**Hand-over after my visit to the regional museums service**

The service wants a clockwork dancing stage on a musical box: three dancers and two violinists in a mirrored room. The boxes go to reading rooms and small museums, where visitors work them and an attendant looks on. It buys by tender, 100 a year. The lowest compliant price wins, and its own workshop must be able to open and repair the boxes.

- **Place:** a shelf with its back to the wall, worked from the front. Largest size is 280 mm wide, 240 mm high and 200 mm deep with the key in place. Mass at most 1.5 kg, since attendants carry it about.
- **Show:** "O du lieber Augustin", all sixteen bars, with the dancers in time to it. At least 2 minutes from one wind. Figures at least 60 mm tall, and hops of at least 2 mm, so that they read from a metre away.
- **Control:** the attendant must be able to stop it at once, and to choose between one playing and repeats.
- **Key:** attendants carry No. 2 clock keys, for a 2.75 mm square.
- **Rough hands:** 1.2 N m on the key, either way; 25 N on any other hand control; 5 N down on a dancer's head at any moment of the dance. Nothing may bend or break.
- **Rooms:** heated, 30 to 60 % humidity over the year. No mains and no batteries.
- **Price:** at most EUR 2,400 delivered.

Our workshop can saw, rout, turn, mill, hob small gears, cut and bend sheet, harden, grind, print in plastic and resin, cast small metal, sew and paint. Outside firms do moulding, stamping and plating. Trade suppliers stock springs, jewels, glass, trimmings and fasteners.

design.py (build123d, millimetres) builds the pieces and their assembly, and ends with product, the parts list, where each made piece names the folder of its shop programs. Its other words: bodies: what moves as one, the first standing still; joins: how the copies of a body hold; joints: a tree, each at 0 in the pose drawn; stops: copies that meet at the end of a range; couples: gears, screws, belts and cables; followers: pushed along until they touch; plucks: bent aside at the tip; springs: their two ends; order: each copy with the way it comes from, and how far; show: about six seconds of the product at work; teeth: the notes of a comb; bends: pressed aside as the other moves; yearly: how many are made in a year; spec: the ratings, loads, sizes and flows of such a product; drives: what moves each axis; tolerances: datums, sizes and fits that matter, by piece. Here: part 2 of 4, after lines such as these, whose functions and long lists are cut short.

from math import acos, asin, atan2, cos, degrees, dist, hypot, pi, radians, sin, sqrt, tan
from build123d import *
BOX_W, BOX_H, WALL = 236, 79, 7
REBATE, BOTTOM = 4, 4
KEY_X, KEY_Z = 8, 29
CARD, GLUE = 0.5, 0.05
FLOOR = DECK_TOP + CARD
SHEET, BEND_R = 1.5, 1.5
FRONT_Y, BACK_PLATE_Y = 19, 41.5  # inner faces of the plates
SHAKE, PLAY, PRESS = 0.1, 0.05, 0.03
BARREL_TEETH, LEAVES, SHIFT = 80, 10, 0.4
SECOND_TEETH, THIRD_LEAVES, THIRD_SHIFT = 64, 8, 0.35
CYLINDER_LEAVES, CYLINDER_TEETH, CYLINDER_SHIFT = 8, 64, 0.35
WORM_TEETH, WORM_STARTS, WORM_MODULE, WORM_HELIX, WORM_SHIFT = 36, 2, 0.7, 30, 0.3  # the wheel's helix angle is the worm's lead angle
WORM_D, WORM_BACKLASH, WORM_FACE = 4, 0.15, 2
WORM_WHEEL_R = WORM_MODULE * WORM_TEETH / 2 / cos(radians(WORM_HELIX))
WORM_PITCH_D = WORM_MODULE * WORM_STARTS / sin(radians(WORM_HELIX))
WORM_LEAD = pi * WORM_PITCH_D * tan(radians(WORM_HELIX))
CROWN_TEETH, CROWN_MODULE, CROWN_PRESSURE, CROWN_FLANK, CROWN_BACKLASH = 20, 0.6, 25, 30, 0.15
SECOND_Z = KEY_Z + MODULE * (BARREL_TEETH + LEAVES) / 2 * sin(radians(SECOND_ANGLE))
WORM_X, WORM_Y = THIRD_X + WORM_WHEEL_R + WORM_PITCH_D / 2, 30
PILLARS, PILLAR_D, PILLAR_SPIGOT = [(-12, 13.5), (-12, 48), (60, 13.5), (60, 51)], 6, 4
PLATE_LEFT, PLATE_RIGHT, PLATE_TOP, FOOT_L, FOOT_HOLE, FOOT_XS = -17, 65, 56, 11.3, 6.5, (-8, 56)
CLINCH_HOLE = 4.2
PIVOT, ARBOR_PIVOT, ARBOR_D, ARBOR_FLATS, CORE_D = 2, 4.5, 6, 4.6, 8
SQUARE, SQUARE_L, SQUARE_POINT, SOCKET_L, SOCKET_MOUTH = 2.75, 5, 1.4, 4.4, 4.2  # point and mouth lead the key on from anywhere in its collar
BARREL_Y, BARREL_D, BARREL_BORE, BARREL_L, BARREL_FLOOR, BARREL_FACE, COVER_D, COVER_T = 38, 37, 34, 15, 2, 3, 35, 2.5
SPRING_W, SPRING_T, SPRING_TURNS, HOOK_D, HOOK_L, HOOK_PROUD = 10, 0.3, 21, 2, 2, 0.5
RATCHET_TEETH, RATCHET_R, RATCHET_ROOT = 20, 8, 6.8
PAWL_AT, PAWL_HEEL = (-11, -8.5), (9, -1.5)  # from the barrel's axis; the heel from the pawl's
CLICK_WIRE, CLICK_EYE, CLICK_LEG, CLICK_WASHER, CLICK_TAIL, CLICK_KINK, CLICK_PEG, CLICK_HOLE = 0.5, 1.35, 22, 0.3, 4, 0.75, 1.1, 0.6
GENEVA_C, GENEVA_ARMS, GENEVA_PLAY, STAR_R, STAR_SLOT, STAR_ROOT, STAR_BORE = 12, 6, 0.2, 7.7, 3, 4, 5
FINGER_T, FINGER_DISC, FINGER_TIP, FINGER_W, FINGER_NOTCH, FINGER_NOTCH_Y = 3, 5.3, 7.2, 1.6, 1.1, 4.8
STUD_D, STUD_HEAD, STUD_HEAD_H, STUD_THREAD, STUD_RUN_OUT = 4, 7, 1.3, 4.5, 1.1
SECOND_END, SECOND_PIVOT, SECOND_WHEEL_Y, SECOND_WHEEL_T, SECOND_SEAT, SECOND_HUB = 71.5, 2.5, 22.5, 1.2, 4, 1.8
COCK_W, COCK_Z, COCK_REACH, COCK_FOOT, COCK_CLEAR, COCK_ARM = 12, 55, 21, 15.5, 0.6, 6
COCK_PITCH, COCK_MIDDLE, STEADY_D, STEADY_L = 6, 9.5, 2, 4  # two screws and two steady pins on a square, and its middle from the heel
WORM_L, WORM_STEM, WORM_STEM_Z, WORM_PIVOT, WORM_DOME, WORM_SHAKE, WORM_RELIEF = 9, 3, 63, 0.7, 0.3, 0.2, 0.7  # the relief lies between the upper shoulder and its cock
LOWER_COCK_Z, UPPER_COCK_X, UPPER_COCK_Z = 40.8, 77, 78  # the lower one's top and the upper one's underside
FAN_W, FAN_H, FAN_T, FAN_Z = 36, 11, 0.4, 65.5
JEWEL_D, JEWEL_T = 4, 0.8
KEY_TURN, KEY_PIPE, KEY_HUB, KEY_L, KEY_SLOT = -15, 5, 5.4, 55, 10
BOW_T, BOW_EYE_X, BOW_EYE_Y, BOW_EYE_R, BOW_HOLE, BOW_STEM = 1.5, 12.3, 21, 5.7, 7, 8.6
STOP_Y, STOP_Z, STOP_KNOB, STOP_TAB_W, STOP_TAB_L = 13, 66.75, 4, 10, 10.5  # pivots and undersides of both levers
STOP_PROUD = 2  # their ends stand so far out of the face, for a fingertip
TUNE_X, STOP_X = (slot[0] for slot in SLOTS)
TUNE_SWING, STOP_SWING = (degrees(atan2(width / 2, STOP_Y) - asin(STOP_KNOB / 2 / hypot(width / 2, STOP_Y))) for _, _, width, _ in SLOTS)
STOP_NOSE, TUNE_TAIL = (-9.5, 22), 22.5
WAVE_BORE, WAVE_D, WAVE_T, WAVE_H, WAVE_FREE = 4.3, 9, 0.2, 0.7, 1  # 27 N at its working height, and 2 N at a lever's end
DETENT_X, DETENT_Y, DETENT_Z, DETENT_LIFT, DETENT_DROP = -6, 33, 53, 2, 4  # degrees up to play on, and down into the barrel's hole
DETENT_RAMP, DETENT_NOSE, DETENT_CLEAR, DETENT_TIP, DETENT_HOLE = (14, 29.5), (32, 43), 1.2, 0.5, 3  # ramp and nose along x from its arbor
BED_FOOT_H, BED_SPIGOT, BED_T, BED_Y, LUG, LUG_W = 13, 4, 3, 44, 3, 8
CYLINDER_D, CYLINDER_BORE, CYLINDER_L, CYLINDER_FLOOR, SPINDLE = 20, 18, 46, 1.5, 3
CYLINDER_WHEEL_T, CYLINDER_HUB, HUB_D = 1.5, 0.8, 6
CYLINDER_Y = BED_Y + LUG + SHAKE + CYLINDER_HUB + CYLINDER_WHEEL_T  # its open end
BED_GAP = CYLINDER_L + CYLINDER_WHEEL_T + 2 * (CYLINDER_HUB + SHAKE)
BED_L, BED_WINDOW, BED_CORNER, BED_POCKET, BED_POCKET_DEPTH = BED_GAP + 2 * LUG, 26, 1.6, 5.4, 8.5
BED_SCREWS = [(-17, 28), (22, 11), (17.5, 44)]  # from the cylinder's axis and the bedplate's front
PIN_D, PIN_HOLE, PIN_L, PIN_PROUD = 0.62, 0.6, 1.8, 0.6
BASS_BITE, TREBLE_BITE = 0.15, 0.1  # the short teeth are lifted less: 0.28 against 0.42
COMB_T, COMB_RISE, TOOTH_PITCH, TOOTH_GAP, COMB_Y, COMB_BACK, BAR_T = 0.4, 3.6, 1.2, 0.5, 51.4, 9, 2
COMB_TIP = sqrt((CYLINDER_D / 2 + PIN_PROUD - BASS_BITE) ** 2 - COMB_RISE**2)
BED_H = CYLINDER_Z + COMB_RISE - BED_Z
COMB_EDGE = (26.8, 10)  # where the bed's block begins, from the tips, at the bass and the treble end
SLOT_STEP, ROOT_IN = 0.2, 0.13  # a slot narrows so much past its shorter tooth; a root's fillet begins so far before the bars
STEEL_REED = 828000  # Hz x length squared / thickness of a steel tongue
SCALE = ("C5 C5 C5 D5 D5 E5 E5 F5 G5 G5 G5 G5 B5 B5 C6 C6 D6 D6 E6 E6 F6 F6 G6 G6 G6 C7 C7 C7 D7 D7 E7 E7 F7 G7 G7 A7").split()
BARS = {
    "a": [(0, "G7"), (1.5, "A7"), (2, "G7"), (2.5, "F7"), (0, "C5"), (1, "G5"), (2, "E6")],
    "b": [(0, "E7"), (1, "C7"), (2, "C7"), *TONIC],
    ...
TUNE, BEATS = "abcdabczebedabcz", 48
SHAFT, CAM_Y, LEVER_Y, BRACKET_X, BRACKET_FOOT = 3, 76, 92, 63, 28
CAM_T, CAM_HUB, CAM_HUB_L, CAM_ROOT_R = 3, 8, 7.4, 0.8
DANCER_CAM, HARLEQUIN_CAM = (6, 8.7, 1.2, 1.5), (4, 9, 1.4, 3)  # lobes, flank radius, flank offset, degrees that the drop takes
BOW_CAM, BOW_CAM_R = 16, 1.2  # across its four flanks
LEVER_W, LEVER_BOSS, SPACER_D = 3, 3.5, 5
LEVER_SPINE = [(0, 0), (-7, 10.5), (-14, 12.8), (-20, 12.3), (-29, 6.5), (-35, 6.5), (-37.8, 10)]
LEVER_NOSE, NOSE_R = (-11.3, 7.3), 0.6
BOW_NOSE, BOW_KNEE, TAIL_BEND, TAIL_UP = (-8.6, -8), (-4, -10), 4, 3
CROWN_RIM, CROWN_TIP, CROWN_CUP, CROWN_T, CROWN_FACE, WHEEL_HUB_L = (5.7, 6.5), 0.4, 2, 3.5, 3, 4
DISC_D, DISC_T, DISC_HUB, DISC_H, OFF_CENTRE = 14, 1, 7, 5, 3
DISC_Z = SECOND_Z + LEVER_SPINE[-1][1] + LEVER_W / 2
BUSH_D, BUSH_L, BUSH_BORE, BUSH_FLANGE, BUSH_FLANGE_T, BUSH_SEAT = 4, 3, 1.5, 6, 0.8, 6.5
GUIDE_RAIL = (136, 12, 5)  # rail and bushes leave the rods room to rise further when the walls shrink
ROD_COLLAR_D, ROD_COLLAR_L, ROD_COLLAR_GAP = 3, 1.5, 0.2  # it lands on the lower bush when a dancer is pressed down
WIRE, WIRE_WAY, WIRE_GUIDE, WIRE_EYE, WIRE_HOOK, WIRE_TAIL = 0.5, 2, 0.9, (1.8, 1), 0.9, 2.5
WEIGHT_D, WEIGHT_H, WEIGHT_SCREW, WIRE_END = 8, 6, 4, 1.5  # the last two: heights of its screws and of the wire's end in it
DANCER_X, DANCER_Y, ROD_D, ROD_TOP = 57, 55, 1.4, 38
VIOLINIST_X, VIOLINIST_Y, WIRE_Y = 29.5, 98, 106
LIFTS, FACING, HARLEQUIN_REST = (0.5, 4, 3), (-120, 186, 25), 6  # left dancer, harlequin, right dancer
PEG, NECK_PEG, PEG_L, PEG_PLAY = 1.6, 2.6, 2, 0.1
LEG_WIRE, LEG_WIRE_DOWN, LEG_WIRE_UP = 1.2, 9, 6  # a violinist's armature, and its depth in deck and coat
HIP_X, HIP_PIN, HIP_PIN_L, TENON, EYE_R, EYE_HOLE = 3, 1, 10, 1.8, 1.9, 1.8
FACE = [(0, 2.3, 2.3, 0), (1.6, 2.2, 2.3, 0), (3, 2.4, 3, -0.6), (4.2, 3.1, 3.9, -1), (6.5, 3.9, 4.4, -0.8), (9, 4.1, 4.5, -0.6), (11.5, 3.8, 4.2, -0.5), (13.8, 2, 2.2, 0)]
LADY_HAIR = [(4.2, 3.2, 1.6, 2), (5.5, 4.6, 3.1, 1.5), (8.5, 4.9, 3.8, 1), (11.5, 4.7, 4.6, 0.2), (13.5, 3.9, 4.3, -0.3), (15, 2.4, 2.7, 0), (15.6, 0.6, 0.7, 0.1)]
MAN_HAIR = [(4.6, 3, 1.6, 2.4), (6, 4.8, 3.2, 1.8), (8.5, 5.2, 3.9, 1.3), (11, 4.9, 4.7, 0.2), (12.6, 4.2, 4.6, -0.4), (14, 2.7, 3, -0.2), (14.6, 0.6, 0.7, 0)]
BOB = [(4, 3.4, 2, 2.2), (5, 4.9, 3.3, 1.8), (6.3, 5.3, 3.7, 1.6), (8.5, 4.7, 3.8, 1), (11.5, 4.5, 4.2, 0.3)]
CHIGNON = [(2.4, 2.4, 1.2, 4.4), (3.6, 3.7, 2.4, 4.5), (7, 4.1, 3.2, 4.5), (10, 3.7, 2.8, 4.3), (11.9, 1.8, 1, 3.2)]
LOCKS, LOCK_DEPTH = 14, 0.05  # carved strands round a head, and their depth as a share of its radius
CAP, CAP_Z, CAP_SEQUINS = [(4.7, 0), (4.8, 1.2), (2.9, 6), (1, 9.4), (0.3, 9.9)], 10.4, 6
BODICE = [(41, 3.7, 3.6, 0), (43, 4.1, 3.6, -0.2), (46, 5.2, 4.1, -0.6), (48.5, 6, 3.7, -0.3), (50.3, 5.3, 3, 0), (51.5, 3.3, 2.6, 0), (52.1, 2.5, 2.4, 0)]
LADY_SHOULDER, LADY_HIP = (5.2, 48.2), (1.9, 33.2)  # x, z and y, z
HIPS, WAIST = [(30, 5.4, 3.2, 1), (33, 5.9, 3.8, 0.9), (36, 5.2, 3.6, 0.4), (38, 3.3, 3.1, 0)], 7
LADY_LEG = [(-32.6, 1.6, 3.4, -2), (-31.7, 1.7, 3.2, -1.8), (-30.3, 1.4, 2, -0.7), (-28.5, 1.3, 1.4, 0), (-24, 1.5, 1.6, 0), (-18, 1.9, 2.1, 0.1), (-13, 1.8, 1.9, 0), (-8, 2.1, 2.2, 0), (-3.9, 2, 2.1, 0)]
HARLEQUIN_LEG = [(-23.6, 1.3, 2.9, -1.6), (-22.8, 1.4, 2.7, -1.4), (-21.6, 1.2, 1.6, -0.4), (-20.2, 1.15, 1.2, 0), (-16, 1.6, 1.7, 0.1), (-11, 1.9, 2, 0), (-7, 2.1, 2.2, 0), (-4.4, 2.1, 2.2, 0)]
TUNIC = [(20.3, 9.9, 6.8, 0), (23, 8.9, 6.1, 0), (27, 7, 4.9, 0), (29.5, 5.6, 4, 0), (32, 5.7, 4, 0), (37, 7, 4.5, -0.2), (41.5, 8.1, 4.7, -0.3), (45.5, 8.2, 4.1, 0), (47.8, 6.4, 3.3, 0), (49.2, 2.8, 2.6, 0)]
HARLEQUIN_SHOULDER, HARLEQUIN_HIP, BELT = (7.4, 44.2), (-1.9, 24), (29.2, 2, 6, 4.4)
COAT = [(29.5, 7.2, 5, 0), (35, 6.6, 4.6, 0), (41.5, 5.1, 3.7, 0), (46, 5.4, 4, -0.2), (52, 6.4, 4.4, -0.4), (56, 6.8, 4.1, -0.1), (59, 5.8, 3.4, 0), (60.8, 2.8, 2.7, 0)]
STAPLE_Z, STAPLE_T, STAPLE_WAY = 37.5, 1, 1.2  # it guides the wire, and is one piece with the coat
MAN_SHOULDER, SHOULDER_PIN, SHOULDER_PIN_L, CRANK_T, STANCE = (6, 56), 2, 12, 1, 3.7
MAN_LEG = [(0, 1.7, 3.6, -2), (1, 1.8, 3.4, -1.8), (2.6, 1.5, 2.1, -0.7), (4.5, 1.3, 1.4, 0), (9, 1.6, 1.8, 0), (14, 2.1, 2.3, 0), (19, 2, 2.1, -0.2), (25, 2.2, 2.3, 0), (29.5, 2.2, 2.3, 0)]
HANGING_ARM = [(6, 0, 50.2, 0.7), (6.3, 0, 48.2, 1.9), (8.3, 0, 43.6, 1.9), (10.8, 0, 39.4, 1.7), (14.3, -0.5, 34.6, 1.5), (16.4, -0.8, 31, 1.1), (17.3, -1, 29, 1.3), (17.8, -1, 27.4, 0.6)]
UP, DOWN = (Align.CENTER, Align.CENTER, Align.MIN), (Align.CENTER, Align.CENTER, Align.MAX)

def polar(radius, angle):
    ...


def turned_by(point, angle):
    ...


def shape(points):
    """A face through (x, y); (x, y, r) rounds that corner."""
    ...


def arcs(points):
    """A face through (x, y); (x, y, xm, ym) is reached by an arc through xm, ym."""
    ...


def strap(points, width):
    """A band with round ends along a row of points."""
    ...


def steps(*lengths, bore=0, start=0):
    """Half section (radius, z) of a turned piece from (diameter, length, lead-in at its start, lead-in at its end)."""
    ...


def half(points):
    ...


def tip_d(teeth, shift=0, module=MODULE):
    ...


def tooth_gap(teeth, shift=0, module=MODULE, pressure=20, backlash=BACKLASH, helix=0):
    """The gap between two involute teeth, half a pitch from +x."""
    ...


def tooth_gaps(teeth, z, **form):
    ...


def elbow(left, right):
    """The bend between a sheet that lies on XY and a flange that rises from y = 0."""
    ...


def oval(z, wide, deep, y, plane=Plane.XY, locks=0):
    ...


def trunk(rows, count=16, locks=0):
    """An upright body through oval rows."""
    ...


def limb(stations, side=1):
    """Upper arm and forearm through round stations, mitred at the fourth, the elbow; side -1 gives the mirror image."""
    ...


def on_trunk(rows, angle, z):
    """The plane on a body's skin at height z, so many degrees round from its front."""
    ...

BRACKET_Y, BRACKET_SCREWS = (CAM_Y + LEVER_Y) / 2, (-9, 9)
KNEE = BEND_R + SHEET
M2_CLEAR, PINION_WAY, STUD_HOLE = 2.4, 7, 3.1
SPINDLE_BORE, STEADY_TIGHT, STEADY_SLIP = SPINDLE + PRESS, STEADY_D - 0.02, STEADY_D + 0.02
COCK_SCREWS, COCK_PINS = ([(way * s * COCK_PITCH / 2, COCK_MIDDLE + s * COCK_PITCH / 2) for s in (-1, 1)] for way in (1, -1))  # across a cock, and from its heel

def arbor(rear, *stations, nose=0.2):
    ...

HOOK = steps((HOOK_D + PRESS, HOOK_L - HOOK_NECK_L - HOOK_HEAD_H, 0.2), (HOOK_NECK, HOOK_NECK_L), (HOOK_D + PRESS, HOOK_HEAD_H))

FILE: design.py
def make_spring_hook():
    """The spring's eye drops over the head, and its pull draws it into the neck."""
    with BuildPart() as hook:
        revolve(half(HOOK))
    return hook.part


def make_mainspring():
    """Half wound: half turns about two centres, clockwise outward, with an eye on +y at each end."""
    first, last = CORE_D / 2 + 0.02, BARREL_BORE / 2 - SPRING_T - 0.02
    step = (last - first) / (2 * SPRING_TURNS)

    def edge(r0):
        turns = [(step * (k % 2), r0 + k * step, 1 - 2 * (k % 2)) for k in range(2 * SPRING_TURNS + 1)]
        return [(-c - s * r, 0, -c, s * r, s * r - c, 0) for c, r, s in turns]

    inner, outer = edge(first), edge(first + SPRING_T)[::-1]
    strip = arcs([inner[0][:2], *(t[4:] + t[2:4] for t in inner), outer[0][4:], *(t[:4] for t in outer)])
    with BuildPart() as spring:
        extrude(strip, amount=SPRING_W / 2, both=True)
        with Locations([Plane((0, r + SPRING_T / 2 - 0.08, 0), z_dir=(0, 1, 0)) for r in (first, last)]):
            Cylinder(HOOK_D / 2 + 0.05, 2 * SPRING_T, mode=Mode.SUBTRACT)
    return spring.part


def double_flat():
    with BuildSketch() as hole:
        Circle((ARBOR_D - PLAY) / 2 + SHAKE)
        Rectangle(CORE_D, ARBOR_FLATS + 2 * SHAKE, mode=Mode.INTERSECT)
    return hole.sketch


def make_ratchet():
    """One steep flank lies straight under the axis when the key stands as drawn."""
    flanks = [k * 360 / RATCHET_TEETH - 90 - KEY_TURN for k in range(RATCHET_TEETH)]
    with BuildPart() as ratchet:
        extrude(shape([p for a in flanks for p in (polar(RATCHET_ROOT, a), polar(RATCHET_R, a), polar(RATCHET_R, a + 2))]), amount=SHEET)
        extrude(double_flat(), amount=SHEET, mode=Mode.SUBTRACT)
    return ratchet.part


def make_pawl():
    tip = (-PAWL_AT[0] - 0.05, -PAWL_AT[1] - RATCHET_ROOT - 0.12)
    with BuildPart() as pawl:
        with BuildSketch():
            Circle(STUD_HEAD / 2)
            add(shape([(0, -2.6), (PAWL_HEEL[0] - 2, PAWL_HEEL[1] + 0.3), PAWL_HEEL, (tip[0], -0.6), tip, (tip[0] - 2.2, tip[1] - 1.1), (6, 0.6), (0, 2.2)]))
            Circle(STUD_D / 2, mode=Mode.SUBTRACT)
        extrude(amount=SHEET)
    return pawl.part


def make_pawl_spring():
    """A leg toward -x, an eye for its screw, and a tail whose end is bent into a hole of the front plate."""
    kink = Vector(-CLICK_TAIL - CLICK_KINK, CLICK_EYE, CLICK_KINK)
    with BuildPart() as spring:
        with BuildLine() as path:
            Line((-CLICK_LEG, -CLICK_EYE), (0, -CLICK_EYE))
            CenterArc((0, 0), CLICK_EYE, -90, 180)
            Line((0, CLICK_EYE), (-CLICK_TAIL, CLICK_EYE))
            TangentArc((-CLICK_TAIL, CLICK_EYE), kink, tangent=(-1, 0, 0))
            Line(kink, kink + (0, 0, CLICK_PEG))
        with BuildSketch(Plane((-CLICK_LEG, -CLICK_EYE, 0), z_dir=(1, 0, 0))):
            Circle(CLICK_WIRE / 2)
        sweep(path=path.wire())
    return spring.part


def make_stop_finger():
    with BuildPart() as finger:
        with BuildSketch():
            Circle(FINGER_DISC)
            with Locations((0, FINGER_NOTCH_Y + FINGER_NOTCH)), GridLocations(FINGER_W + 2 * FINGER_NOTCH, 0, 2, 1):
                SlotOverall(4 * FINGER_NOTCH, 2 * FINGER_NOTCH, rotation=90, mode=Mode.SUBTRACT)
            add(strap([(0, 0), (0, FINGER_TIP - FINGER_W / 2)], FINGER_W))
            add(double_flat(), mode=Mode.SUBTRACT)
        extrude(amount=FINGER_T)
    return finger.part


def make_stop_star():
    """Five hollow arms pass the finger's disc; the sixth is full and ends the wind."""
    with BuildPart() as star:
        with BuildSketch():
            Circle(STAR_R)
            with Locations([polar(GENEVA_C, k * 360 / GENEVA_ARMS) for k in range(1, GENEVA_ARMS)]):
                Circle(FINGER_DISC + GENEVA_PLAY, mode=Mode.SUBTRACT)
            with PolarLocations(STAR_ROOT + STAR_R / 2, GENEVA_ARMS, 180 / GENEVA_ARMS):
                SlotOverall(STAR_R, STAR_SLOT, mode=Mode.SUBTRACT)
            Circle(STAR_BORE / 2, mode=Mode.SUBTRACT)
        extrude(amount=SHEET)
    return star.part


STUD_L, STUD_SLOT, STUD_SLOT_DEPTH = SHEET + 2 * SHAKE, 1, 0.6
STAR_STUD = steps((STUD_D + PLAY, COVER_T - SHAKE, 0.2), (STAR_BORE - PLAY, STUD_L), (STUD_HEAD, STUD_HEAD_H, 0, 0.3), start=SHAKE - COVER_T)
SHOULDER_SCREW, LEVER_SCREW = (
    steps((3, STUD_THREAD, 0.3), (STUD_D - PLAY, shoulder), (head, STUD_HEAD_H, 0, 0.3), start=-STUD_THREAD)  # M3, plain where it sits in the plate
    for shoulder, head in ((STUD_L, STUD_HEAD), (SHEET + WAVE_H, WAVE_D))
)


def make_star_stud():
    with BuildPart() as stud:
        revolve(half(STAR_STUD))
    return stud.part


def slotted_screw(section):
    with BuildPart() as screw:
        revolve(half(section))
        with Locations((0, 0, section[-1][1])):
            Box(2 * STUD_HEAD, STUD_SLOT, STUD_SLOT_DEPTH, align=DOWN, mode=Mode.SUBTRACT)
    return screw.part


def make_shoulder_screw():
    return slotted_screw(SHOULDER_SCREW)


def make_lever_screw():
    return slotted_screw(LEVER_SCREW)


COCK_Y = BACK_PLATE_Y + SHEET + COCK_REACH - SHEET
CYLINDER_PINION, BARREL_PINION, THIRD_PINION = (CYLINDER_Y + 1, CYLINDER_Y - 3), (SECOND_WHEEL_Y + 4, SECOND_WHEEL_Y), (SECOND_WHEEL_Y + 1.5, SECOND_WHEEL_Y - 2.5)
SECOND_ARBOR = arbor(
    SECOND_END, (SECOND_PIVOT - PLAY, COCK_Y - COCK_CLEAR), (SHAFT - PLAY, CYLINDER_PINION[0]), (tip_d(CYLINDER_LEAVES, CYLINDER_SHIFT), CYLINDER_PINION[1]), (SHAFT, BARREL_PINION[0]),
    (tip_d(LEAVES, SHIFT), BARREL_PINION[1]), (SECOND_SEAT + PRESS, SECOND_WHEEL_Y - SECOND_WHEEL_T - SECOND_HUB), (SHAFT, FRONT_Y + SHAKE), (PIVOT - PLAY, FRONT_Y - SHEET - 0.3),
)


def make_second_arbor():
    with BuildPart() as shaft:
        revolve(half(SECOND_ARBOR))
        for (rear, front), leaves, shift in ((CYLINDER_PINION, CYLINDER_LEAVES, CYLINDER_SHIFT), (BARREL_PINION, LEAVES, SHIFT)):
            extrude(tooth_gaps(leaves, SECOND_END - rear, shift=shift), amount=rear - front, mode=Mode.SUBTRACT)
    return shaft.part


SECOND_WHEEL, CROSSINGS = steps((tip_d(SECOND_TEETH, -THIRD_SHIFT), SECOND_WHEEL_T), (HUB_D + 1, SECOND_HUB), bore=SECOND_SEAT), (5, 9.2, 8.5)  # count, radius, diameter


def make_second_wheel():
    with BuildPart() as wheel:
        revolve(half(SECOND_WHEEL))
        extrude(tooth_gaps(SECOND_TEETH, 0, shift=-THIRD_SHIFT), amount=SECOND_WHEEL_T, mode=Mode.SUBTRACT)
        with PolarLocations(CROSSINGS[1], CROSSINGS[0]):
            Hole(CROSSINGS[2] / 2)
    return wheel.part


THIRD_END, THIRD_SEAT = BACK_PLATE_Y + SHEET + 0.3, 2.5
THIRD_ARBOR = arbor(
    THIRD_END, (PIVOT - PLAY, BACK_PLATE_Y - SHAKE), (THIRD_SEAT - 0.1, WORM_Y + WORM_FACE / 2), (THIRD_SEAT + PRESS, WORM_Y - WORM_FACE / 2), (SHAFT, THIRD_PINION[0]),
    (tip_d(THIRD_LEAVES, THIRD_SHIFT), THIRD_PINION[1]), (SHAFT, FRONT_Y + SHAKE), (PIVOT - PLAY, FRONT_Y - SHEET - 0.3),
)


def make_third_arbor():
    with BuildPart() as shaft:
        revolve(half(THIRD_ARBOR))
        extrude(tooth_gaps(THIRD_LEAVES, THIRD_END - THIRD_PINION[0], shift=THIRD_SHIFT), amount=THIRD_PINION[0] - THIRD_PINION[1], mode=Mode.SUBTRACT)
    return shaft.part


WORM_WHEEL = steps((round(2 * (WORM_WHEEL_R + (1 - WORM_SHIFT) * WORM_MODULE), 2), WORM_FACE), bore=THIRD_SEAT, start=-WORM_FACE / 2)
WORM_CROSSINGS = (5, 7.8, 7)  # count, radius, diameter


def make_worm_wheel():
    gap, twist = tooth_gap(WORM_TEETH, -WORM_SHIFT, WORM_MODULE, helix=WORM_HELIX), degrees(tan(radians(WORM_HELIX)) / WORM_WHEEL_R)
    cut = Solid.make_loft([gap.moved(Location((0, 0, z), (0, 0, z * twist))).outer_wire() for z in (-0.6 * WORM_FACE, 0, 0.6 * WORM_FACE)])
    with BuildPart() as wheel:
        revolve(half(WORM_WHEEL))
        with PolarLocations(0, WORM_TEETH):
            add(cut, mode=Mode.SUBTRACT)
        with PolarLocations(WORM_CROSSINGS[1], WORM_CROSSINGS[0]):
            Hole(WORM_CROSSINGS[2] / 2)
    return wheel.part


WORM_NECK, WORM_ROOT = 1.4, WORM_PITCH_D - 2 * (1.25 - WORM_SHIFT) * WORM_MODULE
WORM_FOOT, WORM_TOP, WORM_PIVOT_L = LOWER_COCK_Z + WORM_SHAKE - SECOND_Z, UPPER_COCK_Z + SHEET - WORM_SHAKE - SECOND_Z, SHEET + WORM_SHAKE  # its origin lies level with the wheel's axis
WORM_SHOULDER = UPPER_COCK_Z - WORM_RELIEF - SECOND_Z
WORM = steps(
    (WORM_PIVOT, WORM_PIVOT_L, 0.15), (WORM_NECK, -WORM_L / 2 - WORM_FOOT), (WORM_D, WORM_L), (WORM_NECK, WORM_STEM_Z - SECOND_Z - WORM_L / 2),
    (WORM_STEM, WORM_SHOULDER - WORM_STEM_Z + SECOND_Z), (WORM_PIVOT, WORM_TOP - WORM_SHOULDER), start=WORM_FOOT - WORM_PIVOT_L,
)
WORM[-2] = (*WORM[-2], WORM_DOME)  # it runs on the endstone


WORM_PRESSURE = atan2(tan(radians(20)), sin(radians(WORM_HELIX)))
WORM_BASE = WORM_PITCH_D / 2 * cos(WORM_PRESSURE)


def worm_flank(radius):
    """Degrees from the middle of a start to its involute flank."""
    thick, roll = (pi / 2 + 2 * WORM_SHIFT * tan(radians(20))) / WORM_STARTS - WORM_BACKLASH / WORM_PITCH_D, acos(min(WORM_BASE / radius, 1))
    return degrees(thick + tan(WORM_PRESSURE) - WORM_PRESSURE - tan(roll) + roll)


def worm_section():
    """Across the thread: a tooth for each start, one of them on +x."""
    flank = lambda r, side, at: polar(r, at + side * worm_flank(r))
    root, base, mid, tip, points = WORM_ROOT / 2, WORM_BASE, 0.6 * WORM_BASE + 0.2 * WORM_D, WORM_D / 2, []
    for at in range(0, 360, 360 // WORM_STARTS):
        points += [(*flank(root, -1, at), *polar(root, at - 180 / WORM_STARTS)), flank(base, -1, at), (*flank(tip, -1, at), *flank(mid, -1, at))]
        points += [(*flank(tip, 1, at), *polar(tip, at)), (*flank(base, 1, at), *flank(mid, 1, at)), flank(root, 1, at)]
    return arcs(points)


def make_worm():
    """Two right-hand starts, so steep that the wheel turns it even when dry; pivots and flanks run in clock oil."""
    twist = 360 * WORM_L / WORM_LEAD
    with BuildPart() as worm:
        revolve(half(WORM))
        Cylinder(WORM_D, WORM_L, mode=Mode.SUBTRACT)
        add(Solid.extrude_linear_with_rotation(worm_section().moved(Location((0, 0, -WORM_L / 2), (0, 0, -twist / 2))), (0, 0, -WORM_L / 2), (0, 0, WORM_L), twist))
        with Locations((0, -FAN_T / 2, FAN_Z - SECOND_Z - PLAY)):  # seat of the fan
            Box(2 * WORM_STEM, WORM_STEM, FAN_H + 2 * PLAY, align=(Align.CENTER, Align.MIN, Align.MIN), mode=Mode.SUBTRACT)
    return worm.part


def make_fan():
    with BuildPart() as fan:
        with BuildSketch():
            RectangleRounded(FAN_W, FAN_H, 1.5)
        extrude(amount=FAN_T)
    return fan.part


def cock_foot(screw_hole):
    """The foot of a bent cock, with its heel on y = 0."""
    w = COCK_W / 2
    with BuildPart() as foot:
        extrude(shape([(-w, KNEE), (w, KNEE), (w, COCK_FOOT, 2), (-w, COCK_FOOT, 2)]), amount=SHEET)
        add(elbow(-w, w))
        with Locations(COCK_SCREWS):
            Hole(screw_hole / 2)
        with Locations(COCK_PINS):
            Hole(STEADY_TIGHT / 2)
    return foot.part


def make_second_cock():
    w, low = COCK_W / 2, SECOND_Z - COCK_Z
    with BuildPart() as cock:
        add(cock_foot(M2_CLEAR))
        with Locations((0, 0, KNEE)):
            Box(COCK_W, SHEET, COCK_REACH - 2 * KNEE, align=(Align.CENTER, Align.MIN, Align.MIN))
        add(elbow(-w, w).moved(Location((0, SHEET, COCK_REACH), (180, 0, 0))))
        extrude(Pos(0, 0, COCK_REACH) * shape([(-w, -BEND_R), (-w, low - 3.5, 4), (w, low - 3.5, 4), (w, -BEND_R)]), amount=-SHEET)
        with Locations((0, low)):
            Hole(SECOND_PIVOT / 2)
    return cock.part


WORM_REACH = BACK_PLATE_Y - WORM_Y


def make_lower_cock():
    w, arm = COCK_W / 2, COCK_ARM / 2
    with BuildPart() as cock:
        add(cock_foot(2))  # M2
        extrude(half([(-w, KNEE), (w, KNEE), (w, 2 * KNEE, 2), (arm, WORM_REACH - arm, 2), (arm, WORM_REACH + arm, 2), (-arm, WORM_REACH + arm, 2), (-arm, WORM_REACH - arm, 2), (-w, 2 * KNEE, 2)]), amount=-SHEET)
        with Locations(Plane((0, 0, WORM_REACH), z_dir=(0, -1, 0))):
            Hole((WORM_PIVOT + PLAY) / 2)
    return cock.part


UPPER_SCREWS, UPPER_PINS = ([(UPPER_COCK_X - WORM_X + x, WORM_REACH + SHEET - y) for x, y in holes] for holes in (COCK_SCREWS, COCK_PINS))


def make_upper_cock():
    """Flat, with the worm's pivot at its origin; it comes down on the back plate's tab."""
    left, right = (UPPER_COCK_X - WORM_X + s * COCK_W / 2 for s in (-1, 1))
    near, far, arm = WORM_REACH + SHEET - COCK_FOOT, WORM_REACH + SHEET - KNEE, COCK_ARM / 2
    with BuildPart() as cock:
        extrude(shape([(-arm, -arm, 2), (right, near, 2), (right, far, 2), (left, far, 2), (left - arm, arm, 3), (-arm, arm, 2)]), amount=SHEET)
        Hole((WORM_PIVOT + PLAY) / 2)
        with Locations(UPPER_SCREWS):
            Hole(M2_CLEAR / 2)
        with Locations(UPPER_PINS):
            Hole(STEADY_TIGHT / 2)
    return cock.part


def make_endstone():
    with BuildPart() as jewel:
        Cylinder(JEWEL_D / 2, JEWEL_T, align=UP)
    return jewel.part


def control_lever(tail):
    """Its end points to -y, through the wall."""
    w, end = STOP_KNOB / 2, -STOP_Y - STOP_PROUD
    with BuildPart() as lever:
        with BuildSketch():
            add(shape([(-w, 0), (-w, end, 1), (w, end, 1), (w, 0)]))
            add(strap([(0, 0), *tail], LEVER_W))
            Circle(WAVE_D / 2)
            Circle(STUD_D / 2, mode=Mode.SUBTRACT)
        extrude(amount=SHEET)
    return lever.part


def make_stop_lever():
    """Set to the right, its nose stands in the fan's way; it passes behind a fan that the detent holds."""
    return control_lever([(0, STOP_NOSE[1]), STOP_NOSE])


def make_tune_lever():
    """Set to the left, its tail holds the detent up and the tune repeats."""
    return control_lever([(0, TUNE_TAIL)])


def tail_edge(side, lift):
    """Where the tune lever's tail bears on the detent, with the tail to the right (1) or left (-1) and the detent so many degrees up."""
    swing = radians(TUNE_SWING)
    x = TUNE_X + side * (DETENT_Y + side * SHEET / 2 - STOP_Y) * tan(swing) + LEVER_W / 2 / cos(swing)
    return turned_by((x - DETENT_X, STOP_Z + SHEET - DETENT_Z), -lift)


def make_detent():
    """Drawn with its finger riding on the barrel. When that drops into the hole, the nose falls into the fan's way."""
    (x0, y0), (x1, y1) = tail_edge(-1, -DETENT_DROP), tail_edge(1, DETENT_LIFT)
    slope = (y1 - y0) / (x1 - x0)
    ramp = [(x, y0 + slope * (x - x0) + LEVER_W / 2 * hypot(1, slope)) for x in DETENT_RAMP]
    nose = [(x, FAN_Z + FAN_H + DETENT_CLEAR + LEVER_W / 2 - DETENT_Z) for x in DETENT_NOSE]
    x, y = KEY_X - DETENT_X - DETENT_TIP / 2, KEY_Z + BARREL_D / 2 - DETENT_Z
    with BuildPart() as detent:
        with BuildSketch():
            add(strap([(0, 0), *ramp, *nose], LEVER_W))
            add(shape([(0, -LEVER_W / 2), (x, y + 2, 0.5), (x, y), (x + DETENT_TIP, y), (x + DETENT_TIP + 2.5, y + 2.5, 1), (x + DETENT_TIP + 2.5, y + 5, 1), (0, LEVER_W / 2)]))
            Circle(LEVER_BOSS)
            Circle(SHAFT / 2, mode=Mode.SUBTRACT)
        extrude(amount=SHEET)
    return detent.part


DETENT_ARBOR = arbor(
    THIRD_END, (PIVOT - PLAY, BACK_PLATE_Y - SHAKE), (SHAFT - 0.2, DETENT_Y + SHEET / 2), (SHAFT + PRESS, DETENT_Y - SHEET / 2), (SECOND_SEAT, FRONT_Y + SHAKE), (PIVOT - PLAY, FRONT_Y - SHEET - 0.3),
)


def make_detent_arbor():
    with BuildPart() as shaft:
        revolve(half(DETENT_ARBOR))
    return shaft.part


PIPE = steps((KEY_PIPE, KEY_L - KEY_SLOT - 0.5, 0.15), (KEY_HUB, KEY_SLOT + 0.5))
PIPE[-2] = (*PIPE[-2], 1.2)
SOCKET_PILOT = 7


def make_key_pipe():
    with BuildPart() as pipe:
        revolve(half(PIPE))
        Box(SQUARE, SQUARE, SOCKET_L, align=UP, mode=Mode.SUBTRACT)  # winding square of 2.75, clock key No. 2
        with Locations(Plane((0, 0, 0), z_dir=(0, 0, -1))):
            CounterSinkHole(SQUARE / 2, SOCKET_MOUTH / 2, SOCKET_PILOT, 90)
        with Locations((0, 0, KEY_L)):
            Box(2 * KEY_PIPE, BOW_T + 2 * GLUE, KEY_SLOT, align=DOWN, mode=Mode.SUBTRACT)
    return pipe.part


def make_key_bow():
    """Two eyes on a stem, which points to -y."""
    eye = lambda angle: (BOW_EYE_X + polar(BOW_EYE_R, angle)[0], BOW_EYE_Y + polar(BOW_EYE_R, angle)[1])
    right = [(BOW_STEM / 2, 0), (BOW_STEM / 2, 4), (*eye(-85), 6.6, 11.2), (*eye(125), *eye(20))]
    left = [(-eye(125)[0], eye(125)[1], 0, BOW_EYE_Y + 0.8), (-eye(-85)[0], eye(-85)[1], -eye(20)[0], eye(20)[1]), (-BOW_STEM / 2, 4, -6.6, 11.2), (-BOW_STEM / 2, 0)]
    with BuildPart() as bow:
        extrude(arcs(right + left), amount=BOW_T)
        with Locations((0, BOW_EYE_Y)), GridLocations(2 * BOW_EYE_X, 0, 2, 1):
            Hole(BOW_HOLE / 2)
    return bow.part


# ---- Music work
def hertz(note):
    return 440 * 2 ** (("C D EF G A B".index(note[0]) - 9) / 12 + int(note[1]) - 4)

TOOTH_L = [round(sqrt(STEEL_REED * COMB_T / hertz(note)), 2) for note in SCALE]
COMB_ENDS = (-TOOTH_PITCH, len(SCALE) * TOOTH_PITCH)
COMB_ANGLE = degrees(atan2(COMB_RISE, COMB_TIP))
COMB_SKEW = -degrees(atan2(BASS_BITE - TREBLE_BITE, (len(SCALE) - 1) * TOOTH_PITCH))


def comb_line(y, back=0):
    """The point so far behind the block's front edge, from the first tooth's tip."""
    return COMB_EDGE[0] + (COMB_EDGE[1] - COMB_EDGE[0]) * (y - COMB_ENDS[0]) / (COMB_ENDS[1] - COMB_ENDS[0]) + back, y


BAR_PLAN = [comb_line(COMB_ENDS[0]), comb_line(COMB_ENDS[0], COMB_BACK), comb_line(COMB_ENDS[1], COMB_BACK), comb_line(COMB_ENDS[1])]
COMB_SCREWS, COMB_CLEAR, COMB_TAP = [comb_line(y, COMB_BACK / 2) for y in (4, 21, 38)], 3, 5  # the comb shifts with its back on these screws, to set the bite
COMB_PINS = [comb_line(y, COMB_BACK / 2) for y in (10, 32)]


def tune_pins():
    """(tooth, angle) of each pin; the teeth of one note take turns."""
    pins, played = [], {}
    for bar, kind in enumerate(TUNE):
        for beat, note in BARS[kind]:
            teeth = [k for k, name in enumerate(SCALE) if name == note]
            played[note] = played.get(note, -1) + 1
            pins.append((teeth[played[note] % len(teeth)], COMB_ANGLE - (3 * bar + beat + 1) * 360 / BEATS))
    return sorted(pins, key=lambda pin: -pin[1])


def pin_seat(tooth, angle):
    """On the cylinder's skin, pointing outward; the cylinder's open end is z = 0 and its body lies toward -z."""
    return Plane((*polar(CYLINDER_D / 2, angle), CYLINDER_Y - COMB_Y - tooth * TOOTH_PITCH), (0, 0, 1), (*polar(1, angle), 0))


CYLINDER = steps((HUB_D, CYLINDER_HUB), (CYLINDER_D, CYLINDER_L, 0.2), bore=SPINDLE_BORE, start=-CYLINDER_L - CYLINDER_HUB)[:-1]
CYLINDER += [(CYLINDER_BORE / 2, 0), (CYLINDER_BORE / 2, CYLINDER_FLOOR - CYLINDER_L), (SPINDLE_BORE / 2, CYLINDER_FLOOR - CYLINDER_L)]


def make_cylinder():
    with BuildPart() as cylinder:
        revolve(half(CYLINDER))
        with Locations([pin_seat(*pin) for pin in tune_pins()]):
            Hole(PIN_HOLE / 2, PIN_L)
    return cylinder.part


def make_cylinder_pin():
    with BuildPart() as pin:
        Cylinder(PIN_D / 2, PIN_L, align=UP)
    return pin.part


CYLINDER_WHEEL = steps((CYLINDER_BORE + PLAY, 1.4, 0.2), (tip_d(CYLINDER_TEETH, -CYLINDER_SHIFT), CYLINDER_WHEEL_T), (HUB_D, CYLINDER_HUB), bore=SPINDLE_BORE, start=-1.4)


def make_cylinder_wheel():
    with BuildPart() as wheel:
        revolve(half(CYLINDER_WHEEL))
        extrude(tooth_gaps(CYLINDER_TEETH, 0, shift=-CYLINDER_SHIFT), amount=CYLINDER_WHEEL_T, mode=Mode.SUBTRACT)
    return wheel.part


def rod(diameter, length, edge=0.2):
    with BuildPart() as bar:
        revolve(half(steps((diameter, length, edge, edge))))
    return bar.part


SPINDLE_Y = BACK_PLATE_Y + SHAKE
SPINDLE_L = BED_Y + BED_L - SPINDLE_Y


def make_spindle():
    """Its front end stands in the motor's back plate, which fixes the depth of the cylinder's mesh."""
    return rod(SPINDLE, SPINDLE_L)


def make_comb():
    """Every root is rounded, and lies at the edge of the two bars, which set the tooth's pitch; it is stoned true once they are soldered on."""
    tooth, teeth = TOOTH_PITCH - TOOTH_GAP, []
    for k in reversed(range(len(SCALE))):
        y, root = k * TOOTH_PITCH - tooth / 2, TOOTH_L[k] - ROOT_IN
        teeth += [(0, y + tooth), (0, y), (root, y)]
        if k:
            step, deep = SLOT_STEP * (SCALE[k - 1] != SCALE[k]), TOOTH_L[k - 1] - ROOT_IN
            if step:
                teeth += [(root + step, y - step, root + step / sqrt(2), y - step + step / sqrt(2)), (deep, y - step)]
            teeth += [(deep, y - TOOTH_GAP, deep + (TOOTH_GAP - step) / 2, y - (TOOTH_GAP + step) / 2)]
    low, high = -tooth / 2, (len(SCALE) - 1) * TOOTH_PITCH + tooth / 2
    r, bass, treble = TOOTH_GAP / 2, TOOTH_L[0] - ROOT_IN, TOOTH_L[-1] - ROOT_IN
    back = [(bass + r, low - r, bass + r / sqrt(2), low - r + r / sqrt(2)), (bass + r, COMB_ENDS[0]), *BAR_PLAN[1:3], (treble + r, COMB_ENDS[1]), (treble + r, high + r), (treble, high, treble + r / sqrt(2), high + r - r / sqrt(2))]
    with BuildPart() as comb:
        extrude(arcs(back + teeth), amount=COMB_T)
        with Locations(COMB_SCREWS):
            Hole(COMB_CLEAR / 2)
        with Locations(COMB_PINS):
            Hole((STEADY_D + PLAY) / 2)
    return comb.part


def make_comb_bar():
    """One over and one under the comb make its thick back; the front edge steps with the teeth's roots."""
    roots = [(TOOTH_L[j], (k - 0.5) * TOOTH_PITCH) for k in reversed(range(1, len(SCALE))) if SCALE[k - 1] != SCALE[k] for j in (k, k - 1)]
    with BuildPart() as bar:
        extrude(shape([(TOOTH_L[0], COMB_ENDS[0]), *((*p, 1) for p in BAR_PLAN[1:3]), (TOOTH_L[-1], COMB_ENDS[1]), *roots]), amount=BAR_T)
        with Locations(COMB_SCREWS):
            Hole(COMB_CLEAR / 2)
        with Locations(COMB_PINS):
            Hole(STEADY_TIGHT / 2)
    return bar.part


def on_bed(point):
    return point[0] + COMB_TIP, point[1] + COMB_Y - BED_Y


BED_BLOCK = [on_bed(p) for p in BAR_PLAN]
BED_PLAN = [(-15.5, 0, 3), (BED_BLOCK[1][0] + 3, 0, 3), (BED_BLOCK[2][0] + 0.5, BED_L, 3), (-15.5, BED_L, 3), (-21, 28, 20)]
SPINDLE_SEATS = [(0, -1, SPINDLE - PRESS), (BED_L, 1, SPINDLE_BORE)]  # it slides through the rear lug and is pressed into the front one


def make_bedplate():
    """Its origin lies under the spindle, at the bedplate's front edge."""
    with BuildPart() as bed:
        extrude(shape(BED_PLAN), amount=BED_T)
        with BuildSketch():
            with Locations((0, BED_L / 2)):
                RectangleRounded(BED_WINDOW, BED_GAP, BED_CORNER)
        extrude(amount=BED_T, mode=Mode.SUBTRACT)
        with Locations((0, BED_L / 2)), GridLocations(0, BED_L - LUG, 1, 2):
            Box(LUG_W, LUG, BED_H, align=UP)
        extrude(shape(BED_BLOCK), amount=BED_H - BAR_T)
        extrude(strap([on_bed(p) for p in COMB_SCREWS[::2]], BED_POCKET), amount=BED_POCKET_DEPTH, mode=Mode.SUBTRACT)
        for y, way, diameter in SPINDLE_SEATS:
            with Locations(Plane((0, y, BED_H - COMB_RISE), z_dir=(0, way, 0))):
                Hole(diameter / 2, LUG)
        with Locations(BED_SCREWS):
            Hole(BED_SPIGOT / 2)
        with Locations([(*on_bed(p), BED_H - BAR_T) for p in COMB_SCREWS]):
            Hole(2.5 / 2, COMB_TAP)  # M2.5
    return bed.part


BED_FOOT, BED_FOOT_TAP = steps((10, 1), (PILLAR_D, BED_FOOT_H - 1), (BED_SPIGOT + PRESS, BED_T - 0.2, 0, 0.3)), 6


def make_bed_foot():
    with BuildPart() as foot:
        revolve(half(BED_FOOT))
        with Locations(Plane((0, 0, 0), z_dir=(0, 0, -1))):
            Hole(3 / 2, BED_FOOT_TAP)  # M3
    return foot.part


# ---- Dancing work; cams, levers and the crown wheel have their z along the camshaft
def set_screw_hole(radius, z):
    """An M2 hole from +x to the axis."""
    return Solid.make_cylinder(2 / 2, radius + 1, Plane((0, 0, z), z_dir=(1, 0, 0)))


CROWN_PINION = steps((tip_d(CROWN_TEETH, 0, CROWN_MODULE), CROWN_FACE), (CAM_HUB, WHEEL_HUB_L, 0, 0.3), bore=SECOND_PIVOT)


def make_crown_pinion():
    with BuildPart() as pinion:
        revolve(half(CROWN_PINION))
        extrude(tooth_gaps(CROWN_TEETH, 0, module=CROWN_MODULE, pressure=CROWN_PRESSURE, backlash=CROWN_BACKLASH), amount=CROWN_FACE, mode=Mode.SUBTRACT)
        add(set_screw_hole(CAM_HUB / 2, CROWN_FACE + WHEEL_HUB_L / 2), mode=Mode.SUBTRACT)
    return pinion.part


CROWN_VEE = CROWN_TIP + (pi * CROWN_MODULE / 2 + CROWN_BACKLASH) / 2 / tan(radians(CROWN_FLANK))
CROWN_WHEEL = steps((CAM_HUB, WHEEL_HUB_L, 0.3), (2 * CROWN_RIM[1], CROWN_T), bore=SPINDLE_BORE, start=-CROWN_T - WHEEL_HUB_L)[:-1]
CROWN_WHEEL += [(CROWN_RIM[0], 0), (CROWN_RIM[0], -CROWN_CUP), (SPINDLE_BORE / 2, -CROWN_CUP)]


def make_crown_wheel():
    """The tips of its teeth lie on z = 0, with a gap on +x."""
    wide = (CROWN_VEE + 0.05) * tan(radians(CROWN_FLANK))
    vee = Solid.extrude(Plane.YZ.offset(CROWN_RIM[0] - 0.3) * shape([(-wide, 0.05), (0, -CROWN_VEE), (wide, 0.05)]), (2, 0, 0))
    with BuildPart() as wheel:
        revolve(half(CROWN_WHEEL))
        with PolarLocations(0, CROWN_TEETH):
            add(vee, mode=Mode.SUBTRACT)
        add(set_screw_hole(CAM_HUB / 2, -CROWN_T - WHEEL_HUB_L / 2), mode=Mode.SUBTRACT)
    return wheel.part


SHAFT_L = 2 * (BRACKET_X + SHEET + 0.5)


def make_camshaft():
    return rod(SHAFT, SHAFT_L)


def make_lever_rod():
    return rod(SHAFT, SHAFT_L)


def snail(lobes, radius, offset, drop):
    """Each lobe rises on an arc, and drops so fast that the lever falls away from under the figure."""
    pitch = 360 / lobes

    def flank(angle, k):
        off = radians(angle - 90 - pitch / 2)
        return polar(offset * cos(off) + sqrt(radius**2 - (offset * sin(off)) ** 2), angle + k * pitch)

    face = arcs([p for k in range(lobes) for p in (flank(drop, k), (*flank(pitch, k), *flank(pitch / 2, k)))])
    return face.fillet_2d(CAM_ROOT_R, face.vertices().sort_by_distance((0, 0, 0))[:lobes])


def cam(profile):
    with BuildPart() as body:
        extrude(profile, amount=CAM_T)
        revolve(half(steps((CAM_HUB, CAM_HUB_L, 0.3), start=-CAM_HUB_L)))
        Hole(SPINDLE_BORE / 2)
        add(set_screw_hole(CAM_HUB / 2, -CAM_HUB_L / 2), mode=Mode.SUBTRACT)
    return body.part


def make_dancer_cam():
    return cam(snail(*DANCER_CAM))


def make_harlequin_cam():
    return cam(snail(*HARLEQUIN_CAM))


def make_bow_cam():
    return cam(shape([(*polar(BOW_CAM / sqrt(2), 45 + 90 * k), BOW_CAM_R) for k in range(4)]))


SHAFT_COLLAR = steps((CAM_HUB, WHEEL_HUB_L, 0.3, 0.3), bore=SPINDLE_BORE)


def make_shaft_collar():
    with BuildPart() as collar:
        revolve(half(SHAFT_COLLAR))
        add(set_screw_hole(CAM_HUB / 2, WHEEL_HUB_L / 2), mode=Mode.SUBTRACT)
    return collar.part


LEVER_BORE, SHAFT_GAP = SHAFT + 0.1, LEVER_Y - CAM_Y


def make_cam_bracket():
    w, top = BRACKET_FOOT / 2, SECOND_Z - BOTTOM
    with BuildPart() as bracket:
        extrude(shape([(-w, KNEE), (w, KNEE), (w, top + 4.5, 4), (-w, top + 4.5, 4)]), amount=SHEET)
        extrude(shape([(-w + 5, 9, 3), (w - 5, 9, 3), (w - 5, top - 6, 3), (-w + 5, top - 6, 3)]), amount=SHEET, mode=Mode.SUBTRACT)
        add(elbow(-w, w))
        extrude(half([(-w, KNEE), (w, KNEE), (w, FOOT_L, 2), (-w, FOOT_L, 2)]), amount=-SHEET)
        with Locations((-SHAFT_GAP / 2, top)):
            Hole(LEVER_BORE / 2)
        with Locations((SHAFT_GAP / 2, top)):
            Hole((SHAFT - PRESS) / 2)
        with Locations([Plane((x, SHEET, FOOT_HOLE), z_dir=(0, 1, 0)) for x in BRACKET_SCREWS]):
            Hole(CLINCH_HOLE / 2, SHEET)
    return bracket.part


def make_dancer_lever():
    with BuildPart() as lever:
        with BuildSketch():
            add(strap(LEVER_SPINE, LEVER_W))
            add(strap([LEVER_NOSE, (LEVER_NOSE[0] + 2.3, LEVER_NOSE[1] + 3.6)], 2 * NOSE_R))
            Circle(LEVER_BOSS)
            Circle(LEVER_BORE / 2, mode=Mode.SUBTRACT)
        extrude(amount=SHEET)
    return lever.part


TAIL = WIRE_Y - LEVER_Y


def make_bow_lever():
    """Its tail, and the wire's weight on it, keep its nose up against the cam."""
    with BuildPart() as lever:
        with BuildSketch():
            add(strap([(TAIL, TAIL_UP), (TAIL - TAIL_BEND, 0), (0, 0), BOW_KNEE, BOW_NOSE], LEVER_W))
            Circle(LEVER_BOSS)
            Circle(LEVER_BORE / 2, mode=Mode.SUBTRACT)
        extrude(amount=SHEET)
    return lever.part


WEIGHT, WEIGHT_Z = steps((WEIGHT_D, WEIGHT_H, 0.3, 0.3), bore=WIRE + PLAY), SECOND_Z + TAIL_UP + LEVER_W / 2
HOOK_TOP = FLOOR + MAN_SHOULDER[1] - (WIRE_EYE[1] - WIRE) / 2 + 0.15
WIRE_L = round(HOOK_TOP - WIRE_HOOK - WEIGHT_Z - WIRE_END, 1)


def make_wire_weight():
    """It outweighs the bow arm four times, so that the wire is always taut, and it only rests on its lever. Two screws pinch the wire and set its length."""
    with BuildPart() as weight:
        revolve(half(WEIGHT))
        with Locations(Plane((0, 0, WEIGHT_SCREW), z_dir=(1, 0, 0))):
            Hole(2 / 2)  # M2
    return weight.part


def make_bow_wire():
    """It hangs by a hook from the crank's eye, where its origin lies."""
    with BuildPart() as wire:
        with BuildLine(Plane.XZ) as path:
            Line((WIRE_HOOK, -WIRE_HOOK - WIRE_L), (WIRE_HOOK, -WIRE_HOOK))
            CenterArc((0, -WIRE_HOOK), WIRE_HOOK, 0, 180)
            Line((-WIRE_HOOK, -WIRE_HOOK), (-WIRE_HOOK, -WIRE_HOOK - WIRE_TAIL))
        with BuildSketch(Plane((WIRE_HOOK, 0, -WIRE_HOOK - WIRE_L))):
            Circle(WIRE / 2)
        sweep(path=path.wire())
    return wire.part


LEVER_XS = [OFF_CENTRE - DANCER_X, -VIOLINIST_X, -OFF_CENTRE, VIOLINIST_X, DANCER_X - OFF_CENTRE]
SPACER_STARTS = [-BRACKET_X + PLAY, *(x + SHEET / 2 + PLAY for x in LEVER_XS)]
SPACER_L = [round(x - SHEET / 2 - PLAY - start, 2) for x, start in zip([*LEVER_XS, BRACKET_X + SHEET / 2], SPACER_STARTS)]


def spacer_section(k):
    return steps((SPACER_D, SPACER_L[k], 0.2, 0.2), bore=LEVER_BORE)


def spacer(k):
    with BuildPart() as tube:
        revolve(half(spacer_section(k)))
    return tube.part


def make_end_spacer():
    return spacer(0)


def make_outer_spacer():
    return spacer(1)


def make_left_spacer():
    return spacer(2)


def make_right_spacer():
    return spacer(3)


BUSH = steps((BUSH_D - GLUE, BUSH_L, 0.3), (BUSH_FLANGE, BUSH_FLANGE_T), bore=BUSH_BORE, start=-BUSH_L)


def make_guide_bush():
    with BuildPart() as bush:
        revolve(half(BUSH))
    return bush.part


FOOT_DISC = steps((DISC_D, DISC_T, 0.2), (DISC_HUB, DISC_H - DISC_T, 0, 0.3), bore=ROD_D + PLAY)


def make_foot_disc():
    with BuildPart() as disc:
        revolve(half(FOOT_DISC))
        with Locations(Plane((0, 0, (DISC_H + DISC_T) / 2), z_dir=(1, 0, 0))):
            Hole(2 / 2)  # M2
    return disc.part


ROD_L = round(FLOOR + ROD_TOP - DISC_Z - 0.2, 1)


def make_dancer_rod():
    return rod(ROD_D, ROD_L, 0.1)


ROD_COLLAR = steps((ROD_COLLAR_D, ROD_COLLAR_L), bore=ROD_D + PLAY)
ROD_COLLAR_Z = BOX_H - GUIDE_RAIL[2] + BUSH_L + ROD_COLLAR_GAP


def make_rod_collar():
    with BuildPart() as collar:
        revolve(half(ROD_COLLAR))
    return collar.part


CRANK_L, CRANK_W, CRANK_BOSS, CRANK_RIM = WIRE_Y - VIOLINIST_Y, 2.2, 2, 0.9  # the rim runs round the wire's eye


def make_arm_crank():
    with BuildPart() as crank:
        with BuildSketch():
            add(strap([(0, 0), (CRANK_L, 0)], CRANK_W))
            Circle(CRANK_BOSS)
            with Locations((CRANK_L, 0)):
                SlotOverall(WIRE_EYE[0] + 2 * CRANK_RIM, WIRE_EYE[1] + 2 * CRANK_RIM)
                SlotOverall(*WIRE_EYE, mode=Mode.SUBTRACT)
        extrude(amount=CRANK_T)
        Hole((SHOULDER_PIN - PRESS) / 2)
    return crank.part


# ---- Figures
def head(hair):
    """Its origin is the foot of the neck."""
    with BuildPart() as carving:
        add(trunk(FACE))
        add(trunk(hair, 12, LOCKS))
        add(Solid.make_loft([oval(6.4, 0.9, 1.3, -4.9), oval(7.1, 0.8, 1.4, -4.9), oval(9.8, 0.4, 0.6, -4.3)], ruled=True))  # nose
        with Locations([on_trunk(FACE, angle, 9).offset(-0.4) for angle in (-27, 27)]):
            Cone(0.35, 1.3, 0.9, align=UP, mode=Mode.SUBTRACT)  # eyes
        with Locations((0, -5.4, 5.3)):
            Box(2.2, 1.2, 0.4, mode=Mode.SUBTRACT)  # mouth
        Cylinder(NECK_PEG / 2, PEG_L, align=DOWN)
    return carving.part


def make_lady_head():
    with BuildPart() as carving:
        add(head(LADY_HAIR))
        add(trunk(CHIGNON, 10, LOCKS))
    return carving.part


def make_violinist_head():
    return head(MAN_HAIR)


def make_harlequin_head():
    with BuildPart() as carving:
        add(head(BOB))
        split(bisect_by=Plane.XY.offset(CAP_Z), keep=Keep.BOTTOM)
        with Locations((0, 0, CAP_Z)):
            Cylinder(NECK_PEG / 2, PEG_L, align=UP)
    return carving.part


def make_cap():
    rows = [(z, r, r, 0) for r, z in CAP]
    with BuildPart() as cap:
        add(trunk(rows, 10))
        with Locations([on_trunk(rows, (k + 0.5) * 360 / CAP_SEQUINS, 1.6).offset(0.3) for k in range(CAP_SEQUINS)]):
            Cylinder(1.1, 1.2, align=DOWN)
        Cylinder((NECK_PEG + PEG_PLAY) / 2, PEG_L + 0.3, align=UP, mode=Mode.SUBTRACT)
    return cap.part


def torso(rows, shoulder, bore, sequins, sequin_r):
    """A body with a flat and a socket for each arm, a socket for the neck, and its sequins."""
    with BuildPart() as body:
        add(trunk(rows, 20))
        with Locations([on_trunk(rows, *spot).offset(0.35) for spot in sequins]):
            Cylinder(sequin_r, 1.4, align=DOWN)
        with Locations((0, 0, shoulder[1])), GridLocations(2 * shoulder[0] + 4, 0, 2, 1):
            Box(4, 12, 16, mode=Mode.SUBTRACT)
        with Locations(Plane((0, 0, shoulder[1]), z_dir=(1, 0, 0))):
            Hole(bore / 2)
        with Locations((0, 0, rows[-1][0])):
            Cylinder((NECK_PEG + PEG_PLAY) / 2, PEG_L + 0.2, align=DOWN, mode=Mode.SUBTRACT)
    return body.part


def hip_joint(hip, foot, rod_top):
    """What is cut from a figure's hips: two slots, the pin's hole and the rod's."""
    y, z = hip
    slots = [Solid.make_box(TENON + 0.5, 10, z + EYE_R + 0.6 - foot + 1, Plane((s * HIP_X - TENON / 2 - 0.25, y - 5.5, foot - 1))) for s in (-1, 1)]
    pin = Solid.make_cylinder((HIP_PIN + PEG_PLAY) / 2, 30, Plane((-15, y, z), z_dir=(1, 0, 0)))
    return [*slots, pin, Solid.make_cylinder((ROD_D + PEG_PLAY) / 2, rod_top - foot + 1, Plane((0, 0, foot - 1)))]


def make_bodice():
    with BuildPart() as body:
        add(torso(BODICE, LADY_SHOULDER, PEG + PEG_PLAY, [(s * angle, z) for s in (-1, 1) for angle, z in ((38, 48.4), (26, 46.4), (16, 44.2))], 0.7))
        with Locations((0, 0, BODICE[0][0])):
            Cylinder((NECK_PEG + PEG_PLAY) / 2, PEG_L + 0.2, align=UP, mode=Mode.SUBTRACT)
    return body.part


def make_hips():
    with BuildPart() as body:
        add(trunk(HIPS, 8))
        with Locations((0, 0, BODICE[0][0])):
            Cylinder(WAIST / 2, 4, align=DOWN)
            Cylinder(NECK_PEG / 2, PEG_L, align=UP)
        add(hip_joint(LADY_HIP, HIPS[0][0], ROD_TOP), mode=Mode.SUBTRACT)
    return body.part


def make_tunic():
    spots = [(30, 45), (14, 41.6), (42, 40.4), (50, 36), (22, 34), (20, 26.6), (55, 26), (32, 22.6)]
    with BuildPart() as body:
        add(torso(TUNIC, HARLEQUIN_SHOULDER, PEG + PEG_PLAY, [(face + s * angle, z) for face in (0, 180) for s in (-1, 1) for angle, z in spots], 1.1))
        with BuildSketch(Plane.XY.offset(BELT[0])):
            Ellipse(*BELT[2:])
        extrude(amount=BELT[1])
        add(hip_joint(HARLEQUIN_HIP, TUNIC[0][0], ROD_TOP - HARLEQUIN_REST), mode=Mode.SUBTRACT)
    return body.part


def coat(buttons, button_r):
    with BuildPart() as body:
        add(torso(COAT, MAN_SHOULDER, SHOULDER_PIN + 0.2, buttons, button_r))
        with Locations((0, -CRANK_BOSS - 0.3, MAN_SHOULDER[1])):  # the crank leaves by the back
            Box(CRANK_T + 0.4, 10, 2 * CRANK_BOSS + 0.7, align=(Align.CENTER, Align.MIN, Align.CENTER), mode=Mode.SUBTRACT)
        with BuildSketch(Plane.XY.offset(STAPLE_Z)):
            wide, far = WIRE_HOOK + STAPLE_WAY / 2 + STAPLE_T, CRANK_L + STAPLE_WAY / 2 + STAPLE_T
            add(shape([(-wide, 0), (wide, 0), (wide, far, 1.5), (-wide, far, 1.5)]))
            with Locations((0, CRANK_L)):
                SlotOverall(2 * WIRE_HOOK + STAPLE_WAY, STAPLE_WAY, mode=Mode.SUBTRACT)
        extrude(amount=STAPLE_T)
        with Locations((0, 0, COAT[0][0])), GridLocations(2 * STANCE, 0, 2, 1):
            Cylinder((LEG_WIRE + PEG_PLAY) / 2, LEG_WIRE_UP + 0.3, align=UP, mode=Mode.SUBTRACT)
    return body.part


def make_blue_coat():
    """Its two rows of buttons are rings."""
    buttons = [(s * 25, 31.4 + 3.6 * k) for s in (-1, 1) for k in range(7)]
    with BuildPart() as body:
        add(coat(buttons, 1.2))
        with Locations([on_trunk(COAT, *spot).offset(-0.2) for spot in buttons]):
            Cylinder(0.55, 1, align=UP, mode=Mode.SUBTRACT)
    return body.part


def make_brown_coat():
    return coat([(angle, 43.5 + 4.2 * k) for angle in (-42, 0, 42) for k in range(3)], 1.1)


def hanging_leg(rows):
    """Its origin is the hip pin."""
    with BuildPart() as leg:
        add(trunk(rows, 26))
        with BuildSketch(Plane.YZ):
            Circle(EYE_R)
            Rectangle(2.6, 1 - rows[-1][0], align=(Align.CENTER, Align.MAX))
            with Locations((0, (HIP_PIN - EYE_HOLE) / 2 + 0.02)):
                Circle(EYE_HOLE / 2, mode=Mode.SUBTRACT)
        extrude(amount=TENON / 2, both=True)
    return leg.part


def make_lady_leg():
    return hanging_leg(LADY_LEG)


def make_harlequin_leg():
    return hanging_leg(HARLEQUIN_LEG)


def make_violinist_leg():
    with BuildPart() as leg:
        add(trunk(MAN_LEG, 26))
        Hole((LEG_WIRE + PEG_PLAY) / 2)
    return leg.part


LEG_WIRE_L = LEG_WIRE_DOWN + CARD + COAT[0][0] + LEG_WIRE_UP


def make_leg_wire():
    return rod(LEG_WIRE, LEG_WIRE_L, 0.1)


def arm(stations, shoulder, side, peg=PEG):
    """Flat against the shoulder, with its peg; side 1 is the figure's left."""
    x, z = shoulder
    with BuildPart() as carving:
        add(limb(stations, side))
        with Locations((0, 0, z)):
            Box(2 * x, 11, 16, mode=Mode.SUBTRACT)
        with Locations(Plane((side * (x + 0.5), 0, z), z_dir=(side, 0, 0))):
            Cylinder(peg / 2, PEG_L + 0.5, align=DOWN)
    return carving.part


def make_hanging_left_arm():
    return arm(HANGING_ARM, LADY_SHOULDER, 1)


def make_hanging_right_arm():
    return arm(HANGING_ARM, LADY_SHOULDER, -1)
